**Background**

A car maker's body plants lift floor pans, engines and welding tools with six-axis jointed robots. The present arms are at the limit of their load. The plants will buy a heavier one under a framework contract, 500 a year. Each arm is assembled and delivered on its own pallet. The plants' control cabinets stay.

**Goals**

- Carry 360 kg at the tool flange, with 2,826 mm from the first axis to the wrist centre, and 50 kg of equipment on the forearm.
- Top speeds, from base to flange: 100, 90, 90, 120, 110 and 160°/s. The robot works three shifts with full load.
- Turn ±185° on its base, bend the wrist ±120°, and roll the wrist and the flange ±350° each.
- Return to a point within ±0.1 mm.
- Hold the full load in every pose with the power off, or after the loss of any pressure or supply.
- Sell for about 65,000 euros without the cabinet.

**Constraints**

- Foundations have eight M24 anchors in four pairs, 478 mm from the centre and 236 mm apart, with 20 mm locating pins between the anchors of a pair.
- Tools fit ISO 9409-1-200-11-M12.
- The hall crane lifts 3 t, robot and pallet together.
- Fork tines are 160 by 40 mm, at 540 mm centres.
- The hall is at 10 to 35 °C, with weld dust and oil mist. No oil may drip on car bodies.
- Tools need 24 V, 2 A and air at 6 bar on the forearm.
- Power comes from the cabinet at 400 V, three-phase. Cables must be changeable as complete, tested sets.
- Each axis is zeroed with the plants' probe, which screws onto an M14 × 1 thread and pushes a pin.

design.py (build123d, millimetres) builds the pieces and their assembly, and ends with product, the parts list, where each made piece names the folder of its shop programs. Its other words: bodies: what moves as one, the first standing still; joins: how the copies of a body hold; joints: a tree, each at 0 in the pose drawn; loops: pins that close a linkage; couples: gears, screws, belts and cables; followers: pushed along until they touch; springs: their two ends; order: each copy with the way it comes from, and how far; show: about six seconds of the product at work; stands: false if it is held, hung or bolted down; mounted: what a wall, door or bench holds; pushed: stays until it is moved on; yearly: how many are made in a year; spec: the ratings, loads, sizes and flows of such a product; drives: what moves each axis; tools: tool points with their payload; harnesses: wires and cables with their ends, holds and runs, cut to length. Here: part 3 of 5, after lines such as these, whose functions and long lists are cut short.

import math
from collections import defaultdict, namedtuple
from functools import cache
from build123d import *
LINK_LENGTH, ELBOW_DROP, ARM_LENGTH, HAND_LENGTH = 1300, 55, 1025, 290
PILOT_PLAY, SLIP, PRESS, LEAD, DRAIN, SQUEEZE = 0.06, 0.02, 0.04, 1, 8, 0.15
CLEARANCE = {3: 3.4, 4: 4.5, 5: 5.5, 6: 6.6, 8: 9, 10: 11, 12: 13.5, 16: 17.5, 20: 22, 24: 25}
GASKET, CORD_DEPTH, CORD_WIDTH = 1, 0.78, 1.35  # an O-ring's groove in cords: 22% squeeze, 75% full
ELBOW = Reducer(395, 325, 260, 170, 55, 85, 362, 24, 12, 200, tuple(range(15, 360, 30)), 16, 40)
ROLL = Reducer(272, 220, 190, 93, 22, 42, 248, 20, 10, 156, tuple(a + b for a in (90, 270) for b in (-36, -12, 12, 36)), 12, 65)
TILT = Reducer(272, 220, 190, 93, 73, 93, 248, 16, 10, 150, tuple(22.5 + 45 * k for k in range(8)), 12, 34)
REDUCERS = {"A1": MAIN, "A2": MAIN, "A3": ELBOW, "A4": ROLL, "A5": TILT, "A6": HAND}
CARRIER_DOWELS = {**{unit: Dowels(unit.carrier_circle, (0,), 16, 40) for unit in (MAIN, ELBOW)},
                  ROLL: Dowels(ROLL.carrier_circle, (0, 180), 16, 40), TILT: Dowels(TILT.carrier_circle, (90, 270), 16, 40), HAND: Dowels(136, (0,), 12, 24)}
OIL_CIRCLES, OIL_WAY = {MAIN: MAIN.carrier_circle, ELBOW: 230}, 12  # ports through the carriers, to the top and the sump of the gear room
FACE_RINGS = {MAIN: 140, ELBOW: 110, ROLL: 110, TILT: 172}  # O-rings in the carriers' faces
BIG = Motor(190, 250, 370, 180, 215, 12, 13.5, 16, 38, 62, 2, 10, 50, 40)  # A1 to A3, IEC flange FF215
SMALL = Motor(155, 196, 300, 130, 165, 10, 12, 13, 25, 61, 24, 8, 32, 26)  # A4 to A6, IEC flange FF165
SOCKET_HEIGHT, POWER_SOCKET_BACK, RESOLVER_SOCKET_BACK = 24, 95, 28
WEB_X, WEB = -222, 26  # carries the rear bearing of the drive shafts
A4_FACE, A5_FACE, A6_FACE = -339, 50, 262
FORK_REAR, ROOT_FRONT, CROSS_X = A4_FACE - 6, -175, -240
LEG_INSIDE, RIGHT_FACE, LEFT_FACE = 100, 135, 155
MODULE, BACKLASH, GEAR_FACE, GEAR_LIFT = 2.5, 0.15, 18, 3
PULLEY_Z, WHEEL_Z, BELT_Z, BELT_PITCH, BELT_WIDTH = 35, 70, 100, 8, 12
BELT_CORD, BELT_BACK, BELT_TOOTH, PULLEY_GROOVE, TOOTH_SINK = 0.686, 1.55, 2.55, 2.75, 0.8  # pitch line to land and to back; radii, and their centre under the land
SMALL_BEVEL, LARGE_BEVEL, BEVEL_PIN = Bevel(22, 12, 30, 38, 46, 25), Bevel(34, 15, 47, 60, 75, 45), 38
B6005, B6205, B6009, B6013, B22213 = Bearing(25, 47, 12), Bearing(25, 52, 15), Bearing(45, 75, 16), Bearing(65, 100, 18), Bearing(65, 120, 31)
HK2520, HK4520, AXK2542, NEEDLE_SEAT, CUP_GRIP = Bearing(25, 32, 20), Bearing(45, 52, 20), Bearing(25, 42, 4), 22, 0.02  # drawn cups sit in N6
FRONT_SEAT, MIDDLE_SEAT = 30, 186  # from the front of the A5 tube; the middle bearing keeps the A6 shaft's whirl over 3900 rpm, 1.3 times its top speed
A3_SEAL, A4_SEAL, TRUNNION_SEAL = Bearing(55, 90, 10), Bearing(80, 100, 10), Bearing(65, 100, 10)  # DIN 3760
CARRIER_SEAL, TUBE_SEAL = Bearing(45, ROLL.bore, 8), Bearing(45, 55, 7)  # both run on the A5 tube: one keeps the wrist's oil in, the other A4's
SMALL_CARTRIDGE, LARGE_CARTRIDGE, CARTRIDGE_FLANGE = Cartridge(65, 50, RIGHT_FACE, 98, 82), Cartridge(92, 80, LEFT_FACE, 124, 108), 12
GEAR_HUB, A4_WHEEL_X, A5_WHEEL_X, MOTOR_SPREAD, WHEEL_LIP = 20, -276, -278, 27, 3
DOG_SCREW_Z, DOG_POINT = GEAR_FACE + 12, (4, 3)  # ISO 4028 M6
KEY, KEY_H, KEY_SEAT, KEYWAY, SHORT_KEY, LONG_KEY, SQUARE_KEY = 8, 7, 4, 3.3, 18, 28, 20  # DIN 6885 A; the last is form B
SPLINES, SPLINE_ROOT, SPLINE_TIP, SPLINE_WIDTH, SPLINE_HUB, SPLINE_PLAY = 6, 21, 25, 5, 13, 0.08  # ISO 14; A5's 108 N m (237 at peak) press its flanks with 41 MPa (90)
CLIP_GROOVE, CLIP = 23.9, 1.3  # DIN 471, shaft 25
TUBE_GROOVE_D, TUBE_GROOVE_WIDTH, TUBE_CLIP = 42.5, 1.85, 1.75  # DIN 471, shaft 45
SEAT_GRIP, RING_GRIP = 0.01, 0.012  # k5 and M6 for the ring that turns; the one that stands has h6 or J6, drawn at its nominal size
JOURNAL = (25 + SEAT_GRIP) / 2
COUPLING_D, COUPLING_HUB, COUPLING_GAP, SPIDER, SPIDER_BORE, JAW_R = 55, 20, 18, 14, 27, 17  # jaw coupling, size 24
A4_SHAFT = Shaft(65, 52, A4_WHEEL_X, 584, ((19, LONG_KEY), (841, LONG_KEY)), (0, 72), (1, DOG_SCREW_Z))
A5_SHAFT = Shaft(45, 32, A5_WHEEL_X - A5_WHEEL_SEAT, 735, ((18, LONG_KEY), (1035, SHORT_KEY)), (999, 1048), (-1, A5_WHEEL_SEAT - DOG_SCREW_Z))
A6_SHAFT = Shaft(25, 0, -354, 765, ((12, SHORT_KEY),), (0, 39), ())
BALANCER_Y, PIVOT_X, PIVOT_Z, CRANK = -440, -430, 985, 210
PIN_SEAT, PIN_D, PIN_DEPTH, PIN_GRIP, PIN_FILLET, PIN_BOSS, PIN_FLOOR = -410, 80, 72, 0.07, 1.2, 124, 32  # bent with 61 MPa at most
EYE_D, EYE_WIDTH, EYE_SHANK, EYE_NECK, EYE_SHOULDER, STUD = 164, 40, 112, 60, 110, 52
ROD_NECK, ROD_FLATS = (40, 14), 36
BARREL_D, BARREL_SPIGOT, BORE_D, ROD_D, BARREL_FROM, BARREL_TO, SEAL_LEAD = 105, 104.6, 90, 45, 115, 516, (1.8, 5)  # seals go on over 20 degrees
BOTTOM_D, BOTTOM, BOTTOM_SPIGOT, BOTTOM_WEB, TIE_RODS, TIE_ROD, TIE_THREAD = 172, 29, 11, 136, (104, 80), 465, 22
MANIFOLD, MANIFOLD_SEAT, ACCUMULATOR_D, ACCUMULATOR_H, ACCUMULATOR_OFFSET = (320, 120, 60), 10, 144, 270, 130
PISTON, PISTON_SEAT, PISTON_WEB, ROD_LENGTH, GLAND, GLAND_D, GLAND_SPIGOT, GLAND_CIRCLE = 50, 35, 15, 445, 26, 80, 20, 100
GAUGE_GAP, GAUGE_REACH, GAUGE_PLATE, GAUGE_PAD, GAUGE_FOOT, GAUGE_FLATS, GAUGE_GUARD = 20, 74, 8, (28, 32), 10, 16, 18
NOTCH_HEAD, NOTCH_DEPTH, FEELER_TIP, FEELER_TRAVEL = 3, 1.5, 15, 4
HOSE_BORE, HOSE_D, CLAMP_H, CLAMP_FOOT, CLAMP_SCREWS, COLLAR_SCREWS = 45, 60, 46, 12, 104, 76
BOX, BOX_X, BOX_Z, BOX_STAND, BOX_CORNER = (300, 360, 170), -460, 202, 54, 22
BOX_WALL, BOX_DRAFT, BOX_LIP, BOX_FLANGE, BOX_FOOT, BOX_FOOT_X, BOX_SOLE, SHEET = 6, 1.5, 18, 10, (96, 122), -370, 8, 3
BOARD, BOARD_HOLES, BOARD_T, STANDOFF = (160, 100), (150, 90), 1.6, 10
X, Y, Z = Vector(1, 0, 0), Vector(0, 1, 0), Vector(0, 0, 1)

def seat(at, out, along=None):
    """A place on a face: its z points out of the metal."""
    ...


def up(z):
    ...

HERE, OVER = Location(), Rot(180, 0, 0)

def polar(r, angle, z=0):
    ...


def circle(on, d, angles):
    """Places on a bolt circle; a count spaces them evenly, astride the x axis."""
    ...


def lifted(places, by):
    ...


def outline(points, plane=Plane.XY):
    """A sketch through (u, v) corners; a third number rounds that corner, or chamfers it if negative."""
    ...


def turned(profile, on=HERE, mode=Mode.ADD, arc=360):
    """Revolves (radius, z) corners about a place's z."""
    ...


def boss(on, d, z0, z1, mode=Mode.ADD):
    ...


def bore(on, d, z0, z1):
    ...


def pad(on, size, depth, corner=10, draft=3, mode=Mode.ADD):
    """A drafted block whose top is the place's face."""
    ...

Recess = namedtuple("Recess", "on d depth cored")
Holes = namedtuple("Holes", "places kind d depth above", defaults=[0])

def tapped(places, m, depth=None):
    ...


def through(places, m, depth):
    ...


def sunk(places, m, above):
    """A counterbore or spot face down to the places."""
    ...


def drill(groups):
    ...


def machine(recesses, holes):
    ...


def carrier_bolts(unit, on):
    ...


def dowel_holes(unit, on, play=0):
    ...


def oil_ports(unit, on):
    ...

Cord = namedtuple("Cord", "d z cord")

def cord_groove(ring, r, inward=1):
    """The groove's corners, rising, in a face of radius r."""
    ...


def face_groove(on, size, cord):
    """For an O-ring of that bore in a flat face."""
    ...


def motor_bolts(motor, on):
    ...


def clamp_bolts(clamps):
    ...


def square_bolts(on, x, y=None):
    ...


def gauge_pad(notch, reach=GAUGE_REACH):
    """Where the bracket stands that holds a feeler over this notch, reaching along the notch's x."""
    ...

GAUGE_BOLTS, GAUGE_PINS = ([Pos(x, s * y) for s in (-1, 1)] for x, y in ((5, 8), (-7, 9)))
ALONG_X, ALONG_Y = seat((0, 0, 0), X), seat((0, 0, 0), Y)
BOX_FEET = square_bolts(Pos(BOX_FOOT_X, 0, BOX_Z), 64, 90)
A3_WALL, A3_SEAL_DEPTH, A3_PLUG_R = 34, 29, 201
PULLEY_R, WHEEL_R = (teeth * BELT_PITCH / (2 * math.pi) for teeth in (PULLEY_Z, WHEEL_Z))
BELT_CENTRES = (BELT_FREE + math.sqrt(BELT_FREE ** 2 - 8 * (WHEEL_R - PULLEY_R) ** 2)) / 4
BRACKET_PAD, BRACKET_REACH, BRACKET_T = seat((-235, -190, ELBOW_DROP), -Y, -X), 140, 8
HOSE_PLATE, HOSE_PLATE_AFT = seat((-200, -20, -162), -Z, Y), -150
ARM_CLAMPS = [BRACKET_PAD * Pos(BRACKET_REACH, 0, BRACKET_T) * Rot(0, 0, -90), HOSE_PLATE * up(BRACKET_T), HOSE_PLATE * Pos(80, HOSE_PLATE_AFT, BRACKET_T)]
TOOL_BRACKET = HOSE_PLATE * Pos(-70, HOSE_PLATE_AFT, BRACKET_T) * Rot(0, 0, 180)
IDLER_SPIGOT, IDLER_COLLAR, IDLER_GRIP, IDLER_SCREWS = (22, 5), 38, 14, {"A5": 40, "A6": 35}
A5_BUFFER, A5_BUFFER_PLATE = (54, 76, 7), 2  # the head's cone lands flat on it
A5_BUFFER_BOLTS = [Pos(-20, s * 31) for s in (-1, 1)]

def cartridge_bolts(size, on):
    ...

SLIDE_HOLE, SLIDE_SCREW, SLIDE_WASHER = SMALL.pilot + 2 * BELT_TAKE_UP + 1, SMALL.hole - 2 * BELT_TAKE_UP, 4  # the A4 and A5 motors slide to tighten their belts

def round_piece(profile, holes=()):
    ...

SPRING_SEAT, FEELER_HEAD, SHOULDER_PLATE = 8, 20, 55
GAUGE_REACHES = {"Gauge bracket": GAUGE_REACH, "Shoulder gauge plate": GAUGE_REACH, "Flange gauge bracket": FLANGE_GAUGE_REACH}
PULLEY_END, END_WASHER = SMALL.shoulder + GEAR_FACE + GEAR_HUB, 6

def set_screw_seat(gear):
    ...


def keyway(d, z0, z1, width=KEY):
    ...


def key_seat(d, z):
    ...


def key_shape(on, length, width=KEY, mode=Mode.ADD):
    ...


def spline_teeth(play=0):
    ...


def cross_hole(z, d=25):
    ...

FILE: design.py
def mitre_gear(size):
    """A hardened mitre gear with spherical involute teeth, which a gear works cuts to this drawing; its apex is the origin."""
    cone, pitch = MODULE * size.teeth / math.sqrt(2), math.pi / 4
    base = math.asin(math.sin(pitch) * math.cos(math.radians(20)))
    root, tip = pitch - math.atan(1.25 * MODULE / cone), pitch + math.atan(MODULE / cone)

    def unwound(g):
        g = max(g, base)
        return math.acos(math.cos(g) / math.cos(base)) / math.sin(base) - math.acos(math.tan(base) / math.tan(g))

    def corner(g, distance):
        return distance * math.sin(g) / math.cos(g - pitch), distance * math.cos(g) / math.cos(g - pitch)

    def gap(distance):
        flanks = []
        for side in (-1, 1):
            slopes = [root + (tip + 0.01 - root) * k / 4 for k in range(5)]
            rays = [polar(math.sin(g), side * math.degrees((math.pi / 2 + BACKLASH / MODULE) / size.teeth + unwound(g) - unwound(pitch)), math.cos(g)) for g in slopes]
            flanks.append([ray * (distance * math.sqrt(2) / (ray.X + ray.Z)) for ray in rays])
        a, b = flanks
        return Wire([Edge.make_spline(a), Edge.make_line(a[-1], b[-1]), Edge.make_spline(b[::-1]), Edge.make_line(b[0], a[0])])

    r, toe, heel = size.bore / 2, corner(root - 0.02, cone - size.face), corner(root - 0.005, cone)
    space = Solid.make_loft([gap(cone - size.face - 2), gap(cone + 2)], ruled=True)
    with BuildPart() as gear:
        turned([(r, toe[1]), toe, corner(tip, cone - size.face), corner(tip, cone), heel, (size.hub / 2, size.back), (size.hub / 2, size.end), (r, size.end)], Rot(0, 0, 0))
        if size is SMALL_BEVEL:
            drill(cross_hole(BEVEL_PIN, size.hub))
        else:
            keyway(size.bore, 20, size.end)
        add([Rot(0, 0, (k + 0.5) * 360 / size.teeth) * space for k in range(size.teeth)], mode=Mode.SUBTRACT, clean=False)
    return gear.part


A6_SHAFT_PIN = ARM_LENGTH + CROSS_X - BEVEL_PIN - A6_SHAFT.rear
TUBE_CLIP_Z = ARM_LENGTH + A4_FACE + B6009.width - A5_SHAFT.rear
TUBE_GROOVE = [(d / 2, TUBE_CLIP_Z + TUBE_CLIP - z) for d, z in ((TUBE_GROOVE_D, 0), (A5_SHAFT.d + 2, 0), (A5_SHAFT.d + 2, TUBE_GROOVE_WIDTH), (TUBE_GROOVE_D, TUBE_GROOVE_WIDTH))]


def shaft_steps(shaft):
    """Diameter, start and end of each ground stretch."""
    marks = sorted({0, *shaft.seat, shaft.front - shaft.rear})
    return [(shaft.d + SEAT_GRIP * (span == shaft.seat), *span) for span in zip(marks, marks[1:])]


def shaft_bores(shaft):
    """The same for a tube's bore: a seat for each needle bearing and the seal, and a free way to the middle one."""
    length, tight = shaft.front - shaft.rear, shaft.bore - CUP_GRIP
    marks = (length - MIDDLE_SEAT, length - MIDDLE_SEAT + NEEDLE_SEAT, length - FRONT_SEAT, length)
    return [(tight, 0, NEEDLE_SEAT)] * (shaft is A4_SHAFT) + list(zip((tight, shaft.bore, tight), marks, marks[1:])) * (shaft is A5_SHAFT)


def shaft_holes(shaft, stock=0):
    if not shaft.dog:
        return cross_hole(A6_SHAFT_PIN, shaft.d + 2 * stock)
    side, z = shaft.dog
    return [Holes([seat((0, side * (shaft.d / 2 + stock), z), side * Y)], "drill", DOG_POINT[0] + 0.1, DOG_POINT[1] + 0.2 + stock)]


def drive_shaft(shaft):
    """Runs along z from its rear end."""
    length, r, inside = shaft.front - shaft.rear, shaft.d / 2, max(shaft.bore - 1, 0) / 2
    with BuildPart() as tube:
        turned([(inside, 0), (r - 0.3, 0), *((d / 2, min(max(z, 1), length - 1)) for d, *span in shaft_steps(shaft) for z in span), (r - 0.3, length), (inside, length)], Rot(0, 0, 180))
        for stretch in shaft_bores(shaft):
            bore(HERE, *stretch)
        for z, key in shaft.keys:
            key_shape(key_seat(shaft.d, z), key, mode=Mode.SUBTRACT)
        drill(shaft_holes(shaft))
    return tube.part


def make_a4_drive_tube():
    return drive_shaft(A4_SHAFT)


def make_a5_drive_tube():
    """A circlip in front of its ball bearing holds it against the thrust of the A6 mitre gear"""
    plain = drive_shaft(A5_SHAFT)
    with BuildPart() as tube:
        add(plain)
        turned(TUBE_GROOVE, Rot(0, 0, 180), Mode.SUBTRACT)
    return tube.part


def make_a6_drive_shaft():
    return drive_shaft(A6_SHAFT)


SPACER = CROSS_X - LARGE_BEVEL.end - A4_FACE - B6009.width - TUBE_CLIP
SPACER_PROFILE = [(22.55, 0), (27, 0), (27, SPACER), (22.55, SPACER)]


def make_gear_spacer():
    """Takes the large mitre gear's thrust to the circlip and the bearing; its length sets the backlash."""
    return round_piece(SPACER_PROFILE)


WHEEL_SPACER = WEB_X - A4_WHEEL_X - GEAR_FACE - GEAR_HUB
WHEEL_SPACER_PROFILE = [(32.55, 0), (38, 0), (38, WHEEL_SPACER), (32.55, WHEEL_SPACER)]


def make_wheel_spacer():
    """The A4 wheel's stop against the inner ring of the tube's bearing."""
    return round_piece(WHEEL_SPACER_PROFILE)


def clip_end(z, r=JOURNAL):
    """The end of a 25 shaft beyond a hub that ends at z."""
    return [(r, z), (CLIP_GROOVE / 2, z), (CLIP_GROOVE / 2, z + CLIP), (r, z + CLIP), (r, z + 3.5), (12, z + 4), (0, z + 4)]

def gear_top(size):
    return size.face + GEAR_LIFT + GEAR_FACE


PINION_SHAFT_PROFILE = [(0, 21), (12, 21), (12.5, 21.5), (12.5, SMALL_BEVEL.end), (15, SMALL_BEVEL.end), (15, SMALL_CARTRIDGE.nose), (JOURNAL, SMALL_CARTRIDGE.nose), *clip_end(gear_top(SMALL_CARTRIDGE))]
CROSS_SEAT = (LARGE_BEVEL.bore + PRESS) / 2
CROSS_SHAFT_PROFILE = [(0, 48), (22, 48), (CROSS_SEAT, 48.5), (CROSS_SEAT, LARGE_BEVEL.end), (25, LARGE_BEVEL.end), (25, 78), (15, 78), (15, LARGE_CARTRIDGE.nose), (JOURNAL, LARGE_CARTRIDGE.nose), *clip_end(gear_top(LARGE_CARTRIDGE))]
PINION_SHAFT_KEYS = [(key_seat(25, SMALL_CARTRIDGE.face + 10), SHORT_KEY)]
CROSS_KEY = key_seat(25, LARGE_CARTRIDGE.face + (GEAR_LIFT + GEAR_FACE) / 2)  # square-ended, so that all of it bears; its seat runs out at the shaft's end
CROSS_SHAFT_KEYS = [(CROSS_KEY * Pos(KEY / 2, 0), SQUARE_KEY + 2 * KEY), (key_seat(45, 62), SHORT_KEY)]


def keyed_shaft(profile, keys, holes=()):
    with BuildPart() as shaft:
        turned(profile, Rot(0, 0, 180))
        for place, length in keys:
            key_shape(place, length, mode=Mode.SUBTRACT)
        if holes:
            drill(holes)
    return shaft.part


def make_pinion_shaft():
    return keyed_shaft(PINION_SHAFT_PROFILE, PINION_SHAFT_KEYS, cross_hole(BEVEL_PIN))


def make_cross_shaft():
    return keyed_shaft(CROSS_SHAFT_PROFILE, CROSS_SHAFT_KEYS)


TRUNNION_RING = Cord(SMALL_CARTRIDGE.d, RIGHT_FACE - 22, 2)


def cartridge_profile(size):
    r, seat_r, under = (size.d - SLIP) / 2, B6005.outside / 2, size.face - CARTRIDGE_FLANGE
    return [(seat_r + 0.5, size.nose), (r - LEAD, size.nose), (r, size.nose + LEAD), *cord_groove(TRUNNION_RING, r) * (size is SMALL_CARTRIDGE), (r, under), (size.flange / 2, under), (size.flange / 2, size.face), (seat_r + 0.5, size.face), (seat_r, size.face - 0.5),
            (seat_r, size.face - B6005.width), (21, size.face - B6005.width), (21, size.nose + B6005.width), (seat_r, size.nose + B6005.width), (seat_r, size.nose + 0.5)]


def cartridge_holes(size):
    bolts = lifted(cartridge_bolts(size, HERE), 5)
    return [sunk(bolts, 6, CARTRIDGE_FLANGE - 5), through(bolts, 6, 5)]


def make_small_cartridge():
    return round_piece(cartridge_profile(SMALL_CARTRIDGE), cartridge_holes(SMALL_CARTRIDGE))


def make_large_cartridge():
    return round_piece(cartridge_profile(LARGE_CARTRIDGE), cartridge_holes(LARGE_CARTRIDGE))


IDLER_SEAT = GEAR_LIFT + GEAR_FACE - B6205.width
IDLER_FOOT = (IDLER_SPIGOT[0] + SLIP) / 2
IDLER_PIN_PROFILE = [(0, -IDLER_SPIGOT[1]), (IDLER_FOOT - 0.3, -IDLER_SPIGOT[1]), (IDLER_FOOT, 0.5 - IDLER_SPIGOT[1]), (IDLER_FOOT, 0), (IDLER_COLLAR / 2, 0), (IDLER_COLLAR / 2, IDLER_SEAT - 1), (15.5, IDLER_SEAT - 1),
                     (15.5, IDLER_SEAT), (B6205.bore / 2, IDLER_SEAT), *clip_end(GEAR_LIFT + GEAR_FACE, B6205.bore / 2)]
IDLER_PIN_HOLES = [Holes([up(IDLER_GRIP)], "flat", 17, 0, IDLER_PIN_PROFILE[-1][1] - IDLER_GRIP), through([up(IDLER_GRIP)], 10, IDLER_GRIP + IDLER_SPIGOT[1])]


def make_idler_pin():
    """Its screw presses the collar on the fork with 28 kN, which holds it flat up to 185 N m; A5's peak tooth forces, 4.8 kN, tilt it with 65."""
    return round_piece(IDLER_PIN_PROFILE, IDLER_PIN_HOLES)


# ---------------------------------------------------------------- counterbalance
PIN_COLLAR = PIN_SEAT - BALANCER_Y - B22213.width / 2
PIN_END, PIN_R, PIN_JOURNAL, PIN_HOLE = PIN_COLLAR + B22213.width, (PIN_D + PIN_GRIP) / 2, (B22213.bore - SLIP) / 2, CLEARANCE[16] / 2
BALANCER_PIN_PROFILE = [(0, 2 - PIN_DEPTH), (PIN_R - 1, 2 - PIN_DEPTH), (PIN_R, 5 - PIN_DEPTH), (PIN_R, 0, PIN_FILLET), (48, 0), (48, 5), (47, 6), (38.5, 6, PIN_FILLET), (38.5, PIN_COLLAR),
                        (PIN_JOURNAL, PIN_COLLAR, PIN_FILLET), (PIN_JOURNAL, PIN_END - 1), (PIN_JOURNAL - 1, PIN_END), (0, PIN_END)]
BALANCER_PIN_HOLES = [through([up(PIN_END)], 16, PIN_END + PIN_DEPTH)]  # one screw holds retainer, bearing and pin to the casting
RETAINER = 9
RETAINER_PROFILE = [(PIN_HOLE, 0), (38.5, 0), (38.5, 2), (58, 2), (58, RETAINER - 1), (57, RETAINER), (PIN_HOLE, RETAINER)]
EYE_END = seat((EYE_SHANK, 0, 0), X)
EYE_SEAT, EYE_BORE = (EYE_WIDTH + B22213.width) / 2, B22213.outside - PRESS
EYE_HOLES = [tapped([EYE_END], 24, STUD / 2 + 5)]
EYE_RECESS = Recess(up(EYE_WIDTH / 2), EYE_BORE, EYE_SEAT, EYE_BORE)
BARREL, BOTTOM_BACK = BARREL_TO - BARREL_FROM, BARREL_FROM - BOTTOM
# The barrel's bottom and its eye are one casting; z runs along the pin and x along the barrel.
BOTTOM_PILOT, BOTTOM_CROWN = BORE_D - 0.1, 6
BOTTOM_PROFILE = [(0, BOTTOM_BACK - BOTTOM_CROWN), (BOTTOM_D / 2, BOTTOM_BACK - 2), (BOTTOM_D / 2, BARREL_FROM), (BOTTOM_PILOT / 2, BARREL_FROM), (BOTTOM_PILOT / 2, BARREL_FROM + BOTTOM_SPIGOT, -LEAD), (0, BARREL_FROM + BOTTOM_SPIGOT)]
NUT_FACE = seat((BOTTOM_BACK, 0, 0), -X)
TIE_NUTS, BREATHER = square_bolts(NUT_FACE, *TIE_RODS), up(35) * NUT_FACE
BOTTOM_HOLES = [Holes(TIE_NUTS, "flat", 32, 0, BOTTOM_CROWN), sunk([BREATHER], 10, BOTTOM_CROWN), through(TIE_NUTS, 16, BOTTOM), tapped([BREATHER], 10, 12), Holes([BREATHER], "drill", 6, BOTTOM + BOTTOM_SPIGOT + 1)]
# A groove is (radius of its floor, from, to). Piston and rod run on guide bands and touch no metal.
PISTON_R, ROD_SEAT, ROD_RING = BORE_D / 2 - 0.25, ROD_D / 2 + 0.03, Cord(ROD_D, PISTON - 5, 2)
PISTON_GROOVE, PISTON_BANDS = (39, 21, 29), ((43.5, 5, 14.7), (43.5, 35.3, 45))
GLAND_BORE, GLAND_R = ROD_D / 2 + 0.2, (GLAND_D - PILOT_PLAY) / 2
ROD_BAND, ROD_SEAL, ROD_WIPER, GLAND_SEAL = (24, -15, -5.3), (26.5, 6, 12.3), (26.5, 19, 24), (37.5, -13, -9)


def grooves(r, *sizes):
    """Their corners, rising, in a face of radius r."""
    return [corner for floor, z0, z1 in sizes for corner in ((r, z0), (floor, z0), (floor, z1), (r, z1))]


PISTON_PROFILE = [(16.5, 0), (PISTON_R - 1, 0), (PISTON_R, 2), *grooves(PISTON_R, PISTON_BANDS[0], PISTON_GROOVE, PISTON_BANDS[1]), (PISTON_R, PISTON - 2), (PISTON_R - 1, PISTON),
                  (ROD_SEAT + 0.5, PISTON), (ROD_SEAT, PISTON - 0.5), *cord_groove(ROD_RING, ROD_SEAT, -1)[::-1], (ROD_SEAT, PISTON_SEAT), (10.5, PISTON_SEAT), (10.5, PISTON_SEAT - PISTON_WEB), (16.5, PISTON_SEAT - PISTON_WEB)]
ROD_HOLES = [tapped([OVER], 20, 42), tapped([up(ROD_LENGTH)], 24, STUD / 2 + 5)]
GLAND_PROFILE = [(GLAND_BORE, -GLAND_SPIGOT), (GLAND_R - 1, -GLAND_SPIGOT), (GLAND_R, 2 - GLAND_SPIGOT), *grooves(GLAND_R, GLAND_SEAL), (GLAND_R, 0), (59, 0), (59, GLAND - 1), (58, GLAND),
                 (GLAND_BORE, GLAND), *grooves(GLAND_BORE, ROD_BAND, ROD_SEAL, ROD_WIPER)[::-1]]
GLAND_HOLES = [through(circle(up(GLAND), GLAND_CIRCLE, 8), 10, GLAND)]
ACCUMULATOR_PORTS = [Pos(s * ACCUMULATOR_OFFSET, 0, 0) * OVER for s in (-1, 1)]
END_PORTS = [seat((s * MANIFOLD[0] / 2, 0, MANIFOLD[2] / 2), s * X) for s in (-1, 1)]
GAUGE_PORT, SWITCH_PORT = (seat((s * 95, MANIFOLD[1] / 2, MANIFOLD[2] / 2), Y, Z) for s in (-1, 1))
SWITCH_H = 50
BARREL_RING, BARREL_RING_AT = (94, 2.5), up(MANIFOLD_SEAT) * OVER
MANIFOLD_RECESSES = [Recess(up(MANIFOLD[2]), GLAND_D, MANIFOLD[2] - MANIFOLD_SEAT + 1, 0), Recess(OVER, BARREL_SPIGOT + PILOT_PLAY, MANIFOLD_SEAT, GLAND_D)]
MANIFOLD_PORTS = [Holes(END_PORTS, "drill", 14, (MANIFOLD[0] - GLAND_D) / 2 + 2), tapped(END_PORTS, 18, 14), tapped(ACCUMULATOR_PORTS, 18, 20),
                  Holes([GAUGE_PORT, SWITCH_PORT], "drill", 8, MANIFOLD[1] / 2), tapped([GAUGE_PORT, SWITCH_PORT], 18, 14)]
MANIFOLD_HOLES = [tapped(circle(up(MANIFOLD[2]), GLAND_CIRCLE, 8), 10, 17), tapped(square_bolts(OVER, *TIE_RODS), 16, TIE_THREAD + 3)]


def make_balancer_pin():
    return round_piece(BALANCER_PIN_PROFILE, BALANCER_PIN_HOLES)


def make_pin_retainer():
    return round_piece(RETAINER_PROFILE)


def eye_outline(shank=EYE_SHANK, neck=EYE_NECK):
    with BuildSketch() as sketch:
        Circle(EYE_D / 2)
        Rectangle(shank, neck, align=(Align.MIN, Align.CENTER))
        fillet(sketch.vertices().filter_by_position(Axis.X, 1, EYE_D / 2), 14)
    return sketch.sketch


def make_balancer_eye():
    with BuildPart() as eye:
        extrude(eye_outline(), EYE_WIDTH / 2, both=True)
        bore(HERE, EYE_SHOULDER, -EYE_WIDTH, EYE_WIDTH)
        machine([EYE_RECESS], EYE_HOLES)
    return eye.part


def bottom_skin():
    eye = eye_outline(BOTTOM_BACK + 4, BOTTOM_WEB)
    with BuildPart() as skin:
        extrude(eye, EYE_WIDTH / 2, both=True, taper=1.5)
        turned(BOTTOM_PROFILE, ALONG_X)
    return skin.part


def make_barrel_bottom():
    with BuildPart() as bottom:
        add(bottom_skin())
        bore(HERE, EYE_SHOULDER, -EYE_WIDTH, EYE_WIDTH)
        machine([EYE_RECESS], BOTTOM_HOLES)
    return bottom.part


def ring(inside, outside, z0, z1):
    return round_piece([(inside / 2, z0), (outside / 2, z0), (outside / 2, z1), (inside / 2, z1)])


def make_barrel():
    r, outside, spigot = BORE_D / 2, BARREL_D / 2, BARREL - MANIFOLD_SEAT - 2
    return round_piece([(r + SEAL_LEAD[0], 0), (outside, 0), (outside, spigot), (BARREL_SPIGOT / 2, spigot), (BARREL_SPIGOT / 2, BARREL), (r, BARREL), (r, SEAL_LEAD[1])])


def make_manifold():
    with BuildPart() as block:
        Box(*MANIFOLD, align=(Align.CENTER, Align.CENTER, Align.MIN))
        machine(MANIFOLD_RECESSES, MANIFOLD_PORTS + MANIFOLD_HOLES)
        face_groove(BARREL_RING_AT, *BARREL_RING)
    return block.part


def make_piston():
    return round_piece(PISTON_PROFILE)


def make_piston_rod():
    """A spanner on the neck's flats tightens the eye's stud to 150 kN; the rod then turns in the barrel to line the eye up."""
    r, (drop, lead), neck, shoulder = ROD_D / 2, SEAL_LEAD, ROD_NECK[0] / 2, ROD_LENGTH - ROD_NECK[1]
    with BuildPart() as rod:
        turned([(0, 0), (r - drop, 0), (r, lead), (r, shoulder - lead), (r - drop, shoulder), (neck, shoulder), (neck, ROD_LENGTH), (0, ROD_LENGTH)])
        with BuildSketch(Plane.XY.offset(shoulder)):
            Rectangle(ROD_D, ROD_D)
            Rectangle(ROD_D, ROD_FLATS, mode=Mode.SUBTRACT)
        extrude(amount=ROD_NECK[1], mode=Mode.SUBTRACT)
        drill(ROD_HOLES)
    return rod.part


def make_gland():
    return round_piece(GLAND_PROFILE, GLAND_HOLES)


# ---------------------------------------------------------------- connection box
def on_wall(x, y, z, out):
    """A place on the box's drafted wall, over a point of its floor's outline."""
    lean = math.tan(math.radians(BOX_DRAFT))
    return seat(Vector(x, y, z) + out * lean * z, (out - lean * Z).normalized())


BOX_AT, BOX_FOOT_AT = Pos(BOX_X, 0, BOX_Z + BOX_STAND), Pos(BOX_FOOT_X - BOX_X, 0, -BOX_STAND) * OVER
BOX_COLLARS = [on_wall(78, s * BOX[1] / 2, 57, s * Y) for s in (1, -1)]
BOX_SOCKETS = {name: on_wall(-BOX[0] / 2, y, z, -X) for name, y, z in (("main", 0, 44), ("arm", 0, 116), ("data", 135, 132), ("probe", 135, 88), ("tool", -130, 95), ("air", -130, 135))}
SOCKET_HOLES = {"data": 20.5, "probe": 16.5, "tool": 16.5, "air": 20.5}
POWER_SOCKETS, POWER_CUTOUT, POWER_SCREWS = [BOX_SOCKETS["main"], BOX_SOCKETS["arm"]], (108, 35), (130, 32)  # heavy-duty size 24 B
POWER_LEVERS = (164, 57)  # over its two locking levers, shut
EARTH_STUD, BOX_RIBS = on_wall(-BOX[0] / 2, 135, 44, -X), (-105, -55, -5)
BOARD_AT = Pos(-55, -112, BOX_WALL + STANDOFF)
LID = BOX[0] + 2 * BOX_LIP, BOX[1] + 2 * BOX_LIP
LID_BOLTS = square_bolts(up(BOX[2]), 200, LID[1] - 16) + square_bolts(up(BOX[2]), LID[0] - 16, 200)
BOX_BOLTS = {6: [p for c in BOX_COLLARS for p in square_bolts(c, COLLAR_SCREWS)], 4: [p for s in POWER_SOCKETS for p in square_bolts(s, *POWER_SCREWS)], 8: [EARTH_STUD],
             3: lifted(square_bolts(BOARD_AT, *BOARD_HOLES), -STANDOFF)}
BOX_FOOT_HOLES = through([BOX_AT.inverse() * p * up(BOX_SOLE) for p in BOX_FEET], 8, BOX_SOLE + 3)
BOX_HOLES = [tapped(LID_BOLTS, 5, BOX_FLANGE + 2), *(Holes(places, "drill", CLEARANCE[m], BOX_WALL + 1, 1) for m, places in BOX_BOLTS.items()),
             *(Holes([BOX_SOCKETS[name]], "drill", d, BOX_WALL + 1, 1) for name, d in SOCKET_HOLES.items())]


def box_skin():
    with BuildPart() as skin:
        pad(OVER, BOX[:2], BOX[2], BOX_CORNER, BOX_DRAFT)
        fillet(skin.edges().group_by(Axis.Z)[0], 8)
        pad(up(BOX[2]), LID, BOX_FLANGE, BOX_CORNER + BOX_LIP, -BOX_DRAFT)
        pad(BOX_FOOT_AT, BOX_FOOT, BOX_STAND + 1, 12, BOX_DRAFT)
        for x in BOX_RIBS:
            pad(Pos(x, 0, -4) * OVER, (6, BOX[1] + 10), BOX[2], 2.5, 1.1)
    return skin.part


def box_room(above=1):
    inset = BOX_WALL * (1 - math.tan(math.radians(BOX_DRAFT)))
    with BuildPart() as room:
        pad(up(BOX_WALL) * OVER, [size - 2 * inset for size in BOX[:2]], BOX[2] - BOX_WALL + above, BOX_CORNER - BOX_WALL, BOX_DRAFT)
        fillet(room.edges().group_by(Axis.Z)[0], 3)
        pad(BOX_FOOT_AT * up(-BOX_SOLE), [size - 2 * BOX_WALL for size in BOX_FOOT], BOX_STAND, 7, BOX_DRAFT)
        for place in BOX_COLLARS:
            boss(place, HOSE_D + 6, -BOX_WALL - 2, 1)
        for place in POWER_SOCKETS:
            pad(place * up(1), (POWER_CUTOUT[0] + 4, POWER_CUTOUT[1] + 1), BOX_WALL + 3, 3, 0)
    return room.part


def make_connection_box():
    """Stands on a hollow foot, clear of the base."""
    skin, room = box_skin(), box_room()
    with BuildPart() as box:
        add(skin)
        add(room, mode=Mode.SUBTRACT)
        drill([BOX_FOOT_HOLES, *BOX_HOLES])
    return box.part


def lid_outline(inset=0):
    with BuildSketch() as edge:
        RectangleRounded(LID[0] - 2 * inset, LID[1] - 2 * inset, BOX_CORNER + BOX_LIP - inset)
    return edge.sketch


def lid_flat():
    edge = lid_outline()
    with BuildSketch() as flat:
        add(edge)
        with Locations(*[(p.position.X, p.position.Y) for p in LID_BOLTS]):
            Circle(CLEARANCE[5] / 2, mode=Mode.SUBTRACT)
    return flat.sketch


def make_box_lid():
    with BuildPart() as lid:
        extrude(lid_flat(), SHEET)
    return lid.part


def make_lid_gasket():
    with BuildPart() as gasket:
        extrude(lid_flat(), GASKET)
        pad(up(GASKET), BOX[:2], GASKET, BOX_CORNER, 0, Mode.SUBTRACT)
    return gasket.part


HOSE_BRACKET_HOLES = [tapped(clamp_bolts([BRACKET_PAD.inverse() * ARM_CLAMPS[0]]), 8, BRACKET_T + 3)]


def hose_bracket_flat():
    with BuildSketch() as flat:
        add(outline([(-22, -66, 10), (25, -66, 20), (BRACKET_REACH + 68, -24, 10), (BRACKET_REACH + 68, 24, 10), (25, 66, 20), (-22, 66, 10)]))
        with Locations(*clamp_bolts([HERE])):
            Circle(CLEARANCE[8] / 2, mode=Mode.SUBTRACT)
    return flat.sketch


def make_hose_bracket():
    with BuildPart() as bracket:
        extrude(hose_bracket_flat(), BRACKET_T)
        drill(HOSE_BRACKET_HOLES)
    return bracket.part


HOSE_PLATE_HOLES = [tapped(clamp_bolts([HOSE_PLATE.inverse() * p for p in (ARM_CLAMPS[2], TOOL_BRACKET)]), 8, BRACKET_T + 3)]


def hose_plate_flat():
    near, far = HOSE_PLATE_AFT + 68, HOSE_PLATE_AFT - 68
    with BuildSketch() as flat:
        add(outline([(-92, far, 10), (104, far, 10), (104, near, 20), (26, 66, 10), (-26, 66, 10), (-92, near, 20)]))
        with Locations(*clamp_bolts([HERE])):
            Circle(CLEARANCE[8] / 2, mode=Mode.SUBTRACT)
    return flat.sketch


def make_hose_plate():
    with BuildPart() as plate:
        extrude(hose_plate_flat(), BRACKET_T)
        drill(HOSE_PLATE_HOLES)
    return plate.part


TOOL_ANGLE = (20, 34, 62, 128)  # behind and ahead of its screws, height, width
TOOL_SOCKETS = {name: seat((TOOL_ANGLE[1], y, 36), X) for name, y in (("tool", -16), ("air", 16))}


def make_tool_bracket():
    back, front, h, width = TOOL_ANGLE
    with BuildPart() as bracket:
        extrude(outline([(-back, 0), (front, 0, 2 * SHEET), (front, h), (front - SHEET, h), (front - SHEET, SHEET, SHEET), (-back, SHEET)], Plane.XZ), width / 2, both=True)
        for place in clamp_bolts([HERE]):
            bore(place, CLEARANCE[8], 0, SHEET)
        for name, place in TOOL_SOCKETS.items():
            bore(place, SOCKET_HOLES[name], -SHEET, 0)
    return bracket.part


def make_resolver_board():
    with BuildPart() as board:
        with BuildSketch():
            Rectangle(*BOARD)
            with GridLocations(*BOARD_HOLES, 2, 2):
                Circle(1.6, mode=Mode.SUBTRACT)
        extrude(amount=BOARD_T)
    return board.part


# ---------------------------------------------------------------- bought units, drawn to their outer and mounting sizes
def seal_seat(unit):
    """Outer radius, front and back of the output seal."""
    return (unit.carrier / 2 + 15, 16, 31) if unit.pilot > 300 else (unit.carrier / 2 + 10, 9, 19)


def case_ring(unit):
    return Cord(unit.pilot, unit.z0 - 10 if unit is TILT else unit.z1 + 12, 3)


def face_rings(unit, on):
    """Place, bore and cord of the O-rings in a carrier's face."""
    return [(on * OVER, FACE_RINGS[u], 3) for u in FACE_RINGS if u is unit] + [(port, 16, 2) for port in oil_ports(unit, on * OVER)]


def reducer_case(unit):
    """Pin ring with its flange."""
    r, inside, (seal, front, back) = (unit.pilot - PILOT_PLAY) / 2, unit.carrier / 2 + 0.05, seal_seat(unit)
    rear = [(r, unit.z1), (r, unit.height - LEAD), (r - LEAD, unit.height)] if unit.z1 < unit.height else []
    rear += [(0, unit.height), (0, unit.height - 9.95), (inside, unit.height - 9.95)] if unit.pilot > 300 else [(inside, unit.height)]
    with BuildPart() as case:
        turned([(seal, front), (r - LEAD, front), (r, front + LEAD), (r, unit.z0), (unit.flange / 2, unit.z0), (unit.flange / 2, unit.z1), *rear,
                (inside, 60.05), (inside + 4, 60.05), (inside + 4, 44.95), (inside, 44.95), (inside, back), (seal, back)])
        turned(cord_groove(case_ring(unit), r + 1), mode=Mode.SUBTRACT)
        drill([Holes(circle(up(unit.z1), unit.case_circle, unit.case_count), "flat", CLEARANCE[unit.case_screw], unit.z1 - unit.z0)])
    return case.part


INPUT_BACK = 9  # from a carrier's face to the end of an input shaft that enters from behind


def input_collar(unit, play=0):
    r = unit.bore / 2 + play
    return [(r, 20 - play), (r + 3, 20 - play), (r + 3, 28 + play), (r, 28 + play)]


def reducer_carrier(unit):
    r, inside, end = unit.carrier / 2, unit.bore / 2 + 0.05, unit.height - 10 * (unit.pilot > 300)
    with BuildPart() as carrier:
        turned([(inside, 0), (r - LEAD, 0), (r - 0.03, LEAD), (r - 0.03, 45), (r + 4, 45), (r + 4, 60), (r, 60), (r, end), (inside, end), *input_collar(unit, 0.05)[::-1]])
        bolts = carrier_bolts(unit, HERE)
        drill([through(bolts, unit.carrier_screw, unit.height) if unit is TILT else tapped(bolts, unit.carrier_screw),
               dowel_holes(unit, OVER, SLIP), Holes(oil_ports(unit, OVER), "drill", OIL_WAY, unit.height)])
        for groove in face_rings(unit, HERE):
            face_groove(*groove)
    return carrier.part


def reducer_input(unit, socket, mouth, depth, key=KEY):
    """Input gear shaft with a keyed socket whose mouth lies at that z."""
    r, hub, way = unit.bore / 2, socket / 2 + 7.5, 1 if mouth > 0 else -1
    hollow, far = 24 * (unit is ROLL), INPUT_BACK if mouth > 0 else unit.height - 11
    with BuildPart() as shaft:
        turned([(hollow, far), (r, far), *input_collar(unit)[::way], (r, mouth - way * (depth + 6)), (hub, mouth - way * (depth + 6)), (hub, mouth, -LEAD), (socket / 2 + SLIP / 2, mouth), (socket / 2 + SLIP / 2, mouth - way * depth), (hollow, mouth - way * depth)])
        keyway(socket, mouth, mouth - way * depth, key)
        if unit is ELBOW:
            turned([(0, -12), (A3_SEAL.bore / 2, -12), (A3_SEAL.bore / 2, -A3_WALL, -2), (0, -A3_WALL)])
        if unit is ROLL:
            bore(up(far), TUBE_SEAL.outside, 0, TUBE_SEAL.width)
    return shaft.part


A5_GEAR_TOP = gear_top(LARGE_CARTRIDGE) - A5_FACE


def tilt_reducer_input():
    shoulder, teeth = A5_GEAR_TOP - GEAR_FACE - SPLINE_HUB, spline_teeth()
    with BuildPart() as shaft:
        turned([(0, 4), (TILT.bore / 2, 4), *input_collar(TILT), (TILT.bore / 2, shoulder), (SPLINE_TIP / 2, shoulder), *clip_end(A5_GEAR_TOP, SPLINE_TIP / 2)], Rot(0, 0, 90))
        with BuildSketch(Plane.XY.offset(shoulder)):
            Circle(SPLINE_TIP)
            Circle(SPLINE_ROOT / 2, mode=Mode.SUBTRACT)
            add(teeth, mode=Mode.SUBTRACT)
        extrude(amount=A5_GEAR_TOP, mode=Mode.SUBTRACT)
    return shaft.part


def output_seal(unit):
    r, (outside, front, back) = unit.carrier / 2 - 0.03, seal_seat(unit)
    return round_piece([(r + 1, front), (outside, front), (outside, back), (outside - 2, back), (outside - 2, front + 2), (r + 3, front + 2), (r + 3, back - 1), (r, back - 1), (r, back - 3)])


def shaft_seal(size):
    r, outside, w = size.bore / 2, size.outside / 2, size.width
    wall = 3 if outside - r > 8 else 2 if outside - r > 4 else 1.4
    return round_piece([(r + 1, 0), (outside, 0), (outside, w), (outside - wall, w), (outside - wall, wall), (r + wall, wall), (r + wall, w - 1), (r, w - 1), (r, w - 3)])


def torus(size, cord):
    with BuildPart() as piece:
        Torus((size + cord) / 2, cord / 2)
    return piece.part


MOTOR_RING = Cord(BIG.pilot, -2.3, 1.5)


def groove_seal(groove, runs_on):
    """Drawn free: its groove squeezes it against the face that it seals."""
    floor, z0, z1 = groove
    crest, flank = floor + (runs_on / 2 - floor) / (1 - SQUEEZE), 0.38 * (z1 - z0)
    foot = floor + (crest - floor) / 4
    return round_piece([(floor, z0), (foot, z0), (crest, z0 + flank), (crest, z1 - flank), (foot, z1), (floor, z1)])


def guide_band(groove, runs_on):
    """A slit strip, sprung into its groove."""
    floor, z0, z1 = groove
    face = runs_on / 2 + math.copysign(SLIP, floor - runs_on / 2)
    with BuildPart() as band:
        turned([(floor, 0.1), (face, 0.1), (face, z1 - z0 - 0.1), (floor, z1 - z0 - 0.1)], arc=356)
    return band.part


def motor_sockets(motor):
    return [seat((motor.square / 2 + SOCKET_HEIGHT, 0, motor.length - back), X) for back in (POWER_SOCKET_BACK, RESOLVER_SOCKET_BACK)]


def rotor_steps(motor):
    """Radius and end of front journal, magnet pack, journal, brake disc, journal and resolver rotor."""
    journal, end = motor.shaft / 2 + 3, motor.length
    return [(journal, 45), (motor.square / 4, end - 130), (journal, end - 92), (motor.square / 3, end - 80), (journal, end - 40), (26, end - 20)]


def stepped(steps, start, play=0):
    points, z = [], start
    for (r, end), after in zip(steps, [*steps[1:], (0, 0)]):
        end += play if after[0] < r else -play
        points += [(r + play, z), (r + play, end)]
        z = end
    return [*points, (0, z)]


def motor_housing(motor):
    """Stator, brake and resolver of a servo motor; the flange face is z = 0."""
    with BuildPart() as housing:
        with BuildSketch():
            Rectangle(motor.square, motor.square)
            Circle(motor.corner / 2, mode=Mode.INTERSECT)
        extrude(amount=motor.plate)
        for start, end, inset in ((motor.plate, 50, 0), (50, motor.length - 125, 3), (motor.length - 125, motor.length - 60, 0), (motor.length - 60, motor.length - 6, 6)):
            with BuildSketch(Plane.XY.offset(start)):
                Rectangle(motor.square - 2 * inset, motor.square - 2 * inset)
                with PolarLocations(motor.circle / 2 + 18, 4, 45):
                    Circle(31, mode=Mode.SUBTRACT)
            extrude(amount=end - start)
        boss(HERE, 90, motor.length - 6, motor.length)
        boss(HERE, motor.pilot - PILOT_PLAY, -4, 0)
        if motor is BIG:
            turned(cord_groove(MOTOR_RING, motor.pilot / 2), mode=Mode.SUBTRACT)
        for socket, d in zip(motor_sockets(motor), (motor.power_socket, 26)):
            pad(socket * up(8 - SOCKET_HEIGHT), (d + 8, d + 8), 16, 4, 0)
            boss(socket, d, -SOCKET_HEIGHT, 0)
        turned([(0, -4), *stepped(rotor_steps(motor), -4, 0.05)], mode=Mode.SUBTRACT)
        drill([Holes(motor_bolts(motor, up(motor.plate)), "drill", motor.hole, motor.plate + 1)])
    return housing.part


SHAFT_END = up(-SMALL.shaft_length) * OVER
SHAFT_END_HOLE = tapped([SHAFT_END], 10, 24)  # DIN 332 D


def motor_rotor(motor):
    r = motor.shaft / 2
    with BuildPart() as rotor:
        turned([(0, -motor.shaft_length), (r - LEAD, -motor.shaft_length), (r, LEAD - motor.shaft_length), (r, -motor.shoulder), *stepped(rotor_steps(motor), -motor.shoulder)], Rot(0, 0, 180))
        key_shape(key_seat(motor.shaft, 2 + motor.key_length / 2 - motor.shaft_length), motor.key_length, motor.key)
        if motor is SMALL:
            drill([SHAFT_END_HOLE])
    return rotor.part


def race(size):
    return size.bore / 2 + 0.17 * (size.outside - size.bore)


def inner_ring(size):
    r, w, corner = race(size), size.width, -1.5 if size is B22213 else -0.6
    return round_piece([(size.bore / 2, 0, corner), (r, 0), (r, 0.3 * w), (r + 2, 0.3 * w), (r + 2, 0.7 * w), (r, 0.7 * w), (r, w), (size.bore / 2, w, corner)])


def outer_ring(size):
    r, w, face = race(size) + 0.02, size.width, size.outside / 2 - 0.16 * (size.outside - size.bore)
    return round_piece([(r, 0.5), (face, 0.5), (face, 0), (size.outside / 2, 0), (size.outside / 2, w), (face, w), (face, w - 0.5), (r, w - 0.5), (r, 0.7 * w + 0.02), (r + 2, 0.7 * w + 0.02), (r + 2, 0.3 * w - 0.02), (r, 0.3 * w - 0.02)])


SCREW_HEADS = {3: (5.5, 2.5), 4: (7, 3), 5: (8.5, 4), 6: (10, 5), 8: (13, 6), 10: (16, 8), 12: (18, 10), 16: (24, 14), 20: (30, 17)}  # ISO 4762: head and key


def hexagon(flats, z0, z1, mode=Mode.ADD):
    with BuildSketch(Plane.XY.offset(z0)) as sketch:
        RegularPolygon(flats / 2, 6, major_radius=False)
    extrude(sketch.sketch, z1 - z0, mode=mode)


def socket_head(d, length, head, height, key):
    with BuildPart() as screw:
        turned([(0, -length), (d / 2 - 0.6, -length), (d / 2, 0.6 - length), (d / 2, 0), (head / 2, 0), (head / 2, 0.9 * height), (head / 2 - 0.1 * height, height), (0, height)])
        hexagon(key, 0.45 * height, height, Mode.SUBTRACT)
    return screw.part


def cap_screw(m, length):
    return socket_head(m, length, SCREW_HEADS[m][0], m, SCREW_HEADS[m][1])


def fitting(thread, length, flats, height, nose=0, reach=0, hole=0):
    """A hexagon with a thread below it and a round nose above."""
    with BuildPart() as piece:
        hexagon(flats, 0, height)
        if length:
            boss(HERE, thread, -length, 0)
        if nose:
            boss(HERE, nose, height, reach)
        if hole:
            bore(HERE, hole, -length, max(reach, height))
    return piece.part


def set_screw(m, key):
    with BuildPart() as screw:
        turned([(0, -10), (m / 2 - 1, -10), (m / 2, -9), (m / 2, 0), (0, 0)])
        hexagon(key, -min(key, 5), 0, Mode.SUBTRACT)
    return screw.part


def dog_screw():
    r, shoulder = DOG_POINT[0] / 2, DOG_POINT[1] - 12
    with BuildPart() as screw:
        turned([(0, -12), (r, -12, -0.3), (r, shoulder), (3, shoulder, -0.5), (3, 0), (0, 0)])
        hexagon(3, -3, 0, Mode.SUBTRACT)
    return screw.part


def parallel_key(length):
    with BuildPart() as key:
        if length == SQUARE_KEY:
            Box(length, KEY, KEY_H, align=(Align.CENTER, Align.CENTER, Align.MIN))
        else:
            key_shape(HERE, length)
    return key.part


def dowel(d, length):
    return round_piece([(0, 0), (d / 2 - 0.5, 0), (d / 2, 1), (d / 2, length - 1), (d / 2 - 0.5, length), (0, length)])


def circlip(groove, outside, thickness, gap):
    with BuildPart() as clip:
        with BuildSketch():
            Circle(outside / 2)
            Circle(groove / 2, mode=Mode.SUBTRACT)
            Rectangle(outside, gap, align=(Align.MIN, Align.CENTER), mode=Mode.SUBTRACT)
        extrude(amount=thickness)
    return clip.part


def belt_band(offset):
    """What a line at that distance outside the pitch line encloses; the wheel is at the origin, the motor on x."""
    lean, motor_at = math.degrees(math.acos((WHEEL_R - PULLEY_R) / BELT_CENTRES)), Vector(BELT_CENTRES, 0)
    with BuildSketch() as band:
        with BuildLine():
            small = ThreePointArc(*[motor_at + polar(PULLEY_R + offset, a) for a in (-lean, 0, lean)])
            large = ThreePointArc(*[polar(WHEEL_R + offset, a) for a in (lean, 180, -lean)])
            Line(small @ 1, large @ 0)
            Line(large @ 1, small @ 0)
        make_face()
    return band.sketch


def toothed_belt():
    back, land, pitch_line, tooth_line = (belt_band(offset) for offset in (BELT_BACK, -BELT_CORD, 0, -BELT_CORD - TOOTH_SINK))
    first = pitch_line.wire().param_at_point((-WHEEL_R, 0, 0))
    teeth = [tooth_line.wire().closest_points(pitch_line.wire() @ ((first + k / BELT_Z) % 1))[0] for k in range(BELT_Z)]
    with BuildPart() as belt:
        with BuildSketch():
            add(back)
            add(land, mode=Mode.SUBTRACT)
            with Locations(*teeth):
                Circle(BELT_TOOTH)
        extrude(amount=BELT_WIDTH / 2, both=True)
    return belt.part


def coupling_jaws(z0, z1, angles, mode=Mode.ADD):
    for angle in angles:
        turned([(JAW_R, z0), (COUPLING_D / 2, z0), (COUPLING_D / 2, z1), (JAW_R, z1)], Rot(0, 0, angle + 11.25), mode, 22.5)


HUB_SCREW = seat((-20, 6, COUPLING_HUB / 2), Y)  # draws the hub's slit shut


def coupling_hub():
    with BuildPart() as hub:
        add(ring(SMALL.shaft + SLIP, COUPLING_D, 0, COUPLING_HUB))
        keyway(SMALL.shaft, 0, COUPLING_HUB)
        coupling_jaws(COUPLING_HUB, COUPLING_HUB + (COUPLING_GAP + SPIDER) / 2, range(0, 360, 90))
        Box(COUPLING_D, 2, COUPLING_HUB, align=(Align.MAX, Align.CENTER, Align.MIN), mode=Mode.SUBTRACT)
        for size, start, end in ((11, 0, 20), (CLEARANCE[6], -6, 0), (6, -30, -6)):
            bore(HUB_SCREW, size, start, end)
    return hub.part


def coupling_spider():
    with BuildPart() as spider:
        add(ring(SPIDER_BORE, COUPLING_D - 1, -SPIDER / 2, SPIDER / 2))
        coupling_jaws(-SPIDER, SPIDER, range(0, 360, 45), Mode.SUBTRACT)
        for pip in circle(HERE, JAW_R + COUPLING_D / 2, 4):  # they keep the hubs apart
            boss(pip, 4, -COUPLING_GAP / 2, COUPLING_GAP / 2)
    return spider.part


def buffer(d, height, m, stud):
    return round_piece([(0, -stud), (m / 2, -stud), (m / 2, 0), (d / 2, 0), (d / 2 - 1, height, d / 6), (0, height)])


def plate_buffer():
    length, width, height = A5_BUFFER
    with BuildPart() as stop:
        pad(up(A5_BUFFER_PLATE), A5_BUFFER, A5_BUFFER_PLATE, 4, 0)
        pad(Pos(7, 0, height), (length - 16, width - 2), height - A5_BUFFER_PLATE, 4, 0)
        drill([through(lifted(A5_BUFFER_BOLTS, A5_BUFFER_PLATE), 6, A5_BUFFER_PLATE)])
    return stop.part


def accumulator():
    r, h = ACCUMULATOR_D / 2, ACCUMULATOR_H
    with BuildPart() as vessel:
        turned([(5, -14), (9, -14), (9, 0), (18, 0), (18, 26), (r, 28, 52), (r, h - 2, 52), (14, h), (14, h + 16), (0, h + 16), (0, h - 8), (r - 7, h - 9, 46), (r - 7, 35, 46), (5, 34)])
        hexagon(41, 0, 18)
        bore(HERE, 10, 0, 18)  # the oil port
    return vessel.part


def pressure_gauge():
    with BuildPart() as gauge:
        add(fitting(18, 12, 24, 12, 12, 24))
        boss(seat((0, 0, 52), X), 63, -14, 14)
    return gauge.part


def hose_clamp():
    """The hose runs along x."""
    with BuildPart() as clamp:
        with BuildSketch(Plane.YZ):
            Rectangle(CLAMP_SCREWS + 22, CLAMP_FOOT, align=(Align.CENTER, Align.MIN))
            Rectangle(70, CLAMP_H, align=(Align.CENTER, Align.MIN))
            with Locations((0, CLAMP_H)):
                Circle(41)
                Circle(HOSE_D / 2, mode=Mode.SUBTRACT)
        extrude(amount=20, both=True)
        drill([through(lifted(clamp_bolts([HERE]), CLAMP_FOOT), 8, CLAMP_FOOT)])
    return clamp.part


def hose_collar():
    with BuildPart() as collar:
        pad(up(8), (94, 94), 8, 10, 0)
        turned([(0, 8), (40, 8), (39, 36, 4), (0, 36)])
        bore(HERE, HOSE_D, 0, 36)
        drill([through(square_bolts(up(8), COLLAR_SCREWS), 6, 8)])
    return collar.part


def tie_saddle():
    with BuildPart() as saddle:
        pad(up(14), (26, 20), 14, 3, 0)
        drill([sunk([up(6)], 6, 8), through([up(6)], 6, 6)])
    return saddle.part

def power_socket():
    with BuildPart() as socket:
        pad(up(5), (140, 44), 5, 4, 0)
        pad(up(29), (120, 43), 24, 5, 0)
        pad(up(29), (106, 34), 14, 2, 0, Mode.SUBTRACT)
        pad(HERE, (104, 34), 12, 2, 0)
        with BuildSketch(Plane.XY.offset(14)):
            RectangleRounded(*POWER_LEVERS, 5)
            Rectangle(POWER_LEVERS[0] - 16, POWER_LEVERS[1] - 8, mode=Mode.SUBTRACT)
            Rectangle(70, POWER_LEVERS[1], mode=Mode.SUBTRACT)
        extrude(amount=14)
        for pivot in square_bolts(up(21), 84, 46):
            boss(pivot * ALONG_Y, 8, -3, 3)
        drill([through(square_bolts(up(5), *POWER_SCREWS), 4, 5)])
    return socket.part


# ---------------------------------------------------------------- the robot, in its order of assembly
AT, BODIES, JOINS, JOINTS, COUPLES, SPRINGS = defaultdict(list), defaultdict(list), [], [], [], []


def way(place, axis=Z):
    return (place * Pos(axis)).position - place.position


def xyz(v):
    return [round(c, 5) for c in (v.position if isinstance(v, Location) else v)]


def fit(piece, link, *places):
    """Sets copies of a piece on a link and gives their names."""
    names = [f"{piece}-{len(AT[piece]) + k + 1}" for k in range(len(places))]
    AT[piece] += places
    BODIES[link] += names
    return names


def put(names, on=None, travel=0, axis=Z):
    """A step: the copies come in against the place's z."""
    return {"put": names, "from": xyz(way(on, axis)), "travel": travel} if on else {"put": names}


def group(name, steps, on, travel, axis=Z):
    return [{"group": name, "steps": steps}, put(["@" + name], on, travel, axis)]


def joined(names, to, how="press"):
    JOINS.extend([name, to, how] for name in names)
    return names


def screws(link, m, length, frame, places, lift=0, travel=0):
    places = [frame * p * up(lift) for p in places]
    return put(fit(f"Screw M{m}x{length}", link, *places), places[0], travel or length + 2)


def each(piece, link, frame, places, travel=30):
    return [put(fit(piece, link, frame * p), frame * p, travel) for p in places]


def hinge(name, on, moves, place, **more):
    JOINTS.append({"name": name, "type": "hinge", "on": on, "moves": moves, "at": xyz(place), "axis": xyz(way(place)), **more})


def o_ring(link, size, cord, place, travel=10):
    return put(fit(f"O-ring {size}x{cord}", link, place), place, travel)


def spigot_ring(link, ring, frame, end=OVER, travel=10):
    """Stretched over the spigot's end into its groove."""
    return o_ring(link, round(ring.d - 2 * CORD_DEPTH * ring.cord), ring.cord, frame * up(ring.z) * end, travel)


def bearing(name, outer_link, housing, inner_link, shaft, place):
    outer, inner = fit(f"Bearing {name} outer ring", outer_link, place), fit(f"Bearing {name} inner ring", inner_link, place)
    return joined(outer, housing) + (joined(inner, shaft) if shaft else inner)


def reducer(axis, case_link, carrier_link, input_link, place, spin=HERE, carrier=None):
    """The steps that unpack a reducer: the unit, its output seal and its O-rings."""
    size, case = REDUCERS[axis], fit(f"{axis} reducer case", case_link, place)
    unit = case + fit(f"{axis} reducer carrier", carrier_link, carrier or place) + fit(f"{axis} reducer input", input_link, place * spin)
    seal = {"A1": "Main", "A2": "Main", "A3": "Elbow", "A4": "Wrist", "A5": "Wrist", "A6": "Flange"}[axis] + " output seal"
    return [put(unit), put(joined(fit(seal, case_link, place), case[0]), place, 30, -Z), spigot_ring(case_link, case_ring(size), place, OVER if size is TILT else HERE, 80),
            *(o_ring(carrier_link, d, cord, p * up((0.5 - CORD_DEPTH) * cord)) for p, d, cord in face_rings(size, carrier or place))]


def motor(size, link, rotor_link, place, key, on_shaft=(), slides=False):
    """A servo motor with its key turned the given way, an O-ring or what goes on its shaft, and its four screws."""
    kind, local, bolts = "Main" if size is BIG else "Wrist", way(place.inverse(), key), motor_bolts(size, up(size.plate))
    unit = fit(f"{kind} motor stator", link, place) + fit(f"{kind} motor rotor", rotor_link, place * Rot(0, 0, math.degrees(math.atan2(local.Y, local.X))))
    steps = group(unit[0], [put(unit), *(on_shaft or [spigot_ring(link, MOTOR_RING, place, travel=70)])], place, 90)
    if slides:
        return [*steps, put(fit("Thick washer", link, *[place * p for p in bolts]), place, 10), screws(link, SLIDE_SCREW, 35, place, bolts, SLIDE_WASHER)]
    return [*steps, screws(link, size.screw, 35 if size is BIG else 30, place, bolts)]


def meshed(driver, driver_teeth, place, teeth):
    """Turns a gear's place until its teeth fall between the driver's."""
    if abs(way(driver).dot(way(place))) < 0.5:
        contact = driver.position + (way(driver) + way(place)) * 10
    else:
        contact = (driver.position + place.position) / 2
    local = [(p.inverse() * Pos(contact)).position for p in (driver, place)]
    a, b = (math.degrees(math.atan2(p.Y, p.X)) for p in local)
    same = math.copysign(1, way(driver, polar(1, a + 90)).dot(way(place, polar(1, b + 90))))
    return place * Rot(0, 0, (b - (180 + same * a * driver_teeth) / teeth) % (360 / teeth))


def key(link, shaft, place, length=SHORT_KEY):
    return put(joined(fit(f"Key 8x7x{length}", link, place), shaft), place, 8)


def dowel_pair(link, holder, d, length, places):
    """A round and a diamond dowel, half sunk; the places lie in a row along their x."""
    first, second = lifted(places, -length / 2)
    return joined(fit(f"Dowel {d}x{length}", link, first) + fit(f"Diamond dowel {d}x{length}", link, second), holder)


def dowels(link, casting, unit, place):
    pins = CARRIER_DOWELS[unit]
    return put(joined(fit(f"Diamond dowel {pins.d}x{pins.length}", link, *lifted(dowel_holes(unit, place).places, -pins.length / 2)), casting), place, 130)


def clip(link, shaft, place):
    return put(joined(fit("Circlip 25", link, place), shaft, "snap"), place, 10)


def hub_gear(piece, gear, link, place, axis, reach=14):
    """A wheel is pushed to its stop, where the point of its screw finds the hole in the tube."""
    grub = place * set_screw_seat(gear) * up(-1)
    return [put(fit(piece, link, place), place, 60, axis), put(fit("Dog screw", link, grub), grub, reach)]


def motor_pulley(piece, link, mount, place):
    """Drawn against the shaft's shoulder by a screw in the shaft's end."""
    end = mount * up(-PULLEY_END) * OVER
    return [put(fit(piece, link, place), end, 60), *each("Shaft end washer", link, end, [HERE]), screws(link, 10, 25, end, [HERE], END_WASHER)]


def cartridge(size, link, spindle, place, spun, sealed=False):
    """A bevel shaft with two bearings in its cartridge, built aside and screwed in."""
    small = size is SMALL_CARTRIDGE
    sleeve, shaft = fit("Small cartridge" if small else "Large cartridge", link, place), fit("Pinion shaft" if small else "Cross shaft", spindle, spun)
    steps = [put(shaft)]
    if small:
        pin = spun * seat((0, -18, BEVEL_PIN), Y)
        steps += [put(fit("Small mitre gear", spindle, spun), spun, 40, -Z), put(joined(fit("Dowel 6x36", spindle, pin), shaft[0]), pin, 45)]
    else:
        steps += [key(spindle, shaft[0], spun * CROSS_SHAFT_KEYS[1][0]), put(joined(fit("Large mitre gear", spindle, spun), shaft[0]), spun, 40, -Z)]
    near, far = (bearing("6005", link, sleeve[0], spindle, shaft[0], place * up(z)) for z in (size.nose, size.face - B6005.width))
    steps = [put(sleeve), put(near, place, 20, -Z), *group(shaft[0], steps, place, 150, -Z), put(far, place, 50)]
    if small:
        steps.append(key(spindle, shaft[0], spun * PINION_SHAFT_KEYS[0][0]))
    if sealed:
        steps.append(spigot_ring(link, TRUNNION_RING, place, travel=100))
    square_key = [] if small else each(f"Key 8x7x{SQUARE_KEY}", spindle, spun, [CROSS_KEY], 8)  # lies in an open seat, where gear and circlip keep it
    return [*group(spindle, steps, place, 220), screws(link, 6, 16, place, cartridge_bolts(size, HERE), 5), *square_key]


def idler(axis, link, on, spun):
    ring_at = on * up(GEAR_LIFT + GEAR_FACE)
    pin, wheel = joined(fit("Idler pin", "fork", on), "Fork-1"), fit(f"{axis} idler", link, spun)
    rings, keeper = bearing("6205", link, wheel[0], "fork", pin[0], on * up(IDLER_SEAT)), joined(fit("Circlip 52", link, ring_at), wheel[0], "snap")
    return [put(pin, on, 30), screws("fork", 10, IDLER_SCREWS[axis], on, [HERE], IDLER_GRIP, 55), *group(link, [put(wheel), put(rings, on, 30), put(keeper, on, 10)], on, 30), clip("fork", pin[0], ring_at)]


def notch(link, casting, place):
    return put(joined(fit("Notch pin", link, place), casting), place, 10)


def gauge(axis, link, over, holder=None, bracket="Gauge bracket"):
    """A cartridge with its sprung feeler, over the place where the notch stands at the axis's zero; on a bracket if a holder is named."""
    place, foot, name, steps = over * up(GAUGE_GAP), gauge_pad(over, GAUGE_REACHES[bracket]), f"{axis} feeler", []
    if holder:
        steps = [put(dowel_pair(link, holder, 4, 16, [foot * p * Rot(0, 0, 90) for p in GAUGE_PINS]), foot, 12), *each(bracket, link, foot, [HERE], 12), screws(link, 6, 16, foot, GAUGE_BOLTS, GAUGE_PLATE)]
    guide, spring, feeler = fit("Gauge cartridge", link, place), fit("Feeler spring", link, place * up(SPRING_SEAT)), fit("Feeler", name, place)
    keeper = joined(fit("E-clip 3.2", name, place * up(-GAUGE_FOOT - 0.6)), feeler[0], "snap")
    JOINTS.append({"name": name, "type": "slide", "on": link, "moves": name, "at": xyz(place), "axis": xyz(way(place, -Z)), "range": [0, FEELER_TRAVEL - (axis not in ("A2", "A3"))]})
    SPRINGS.append({"copy": spring[0], "from": [link, xyz(place * up(SPRING_SEAT))], "to": [name, xyz(place * up(FEELER_HEAD))]})
    return [*steps, *group(name, [put(guide), put(spring, place, 20), put(feeler, place, 45), put(keeper, place, 10, -X)], place, 20)]
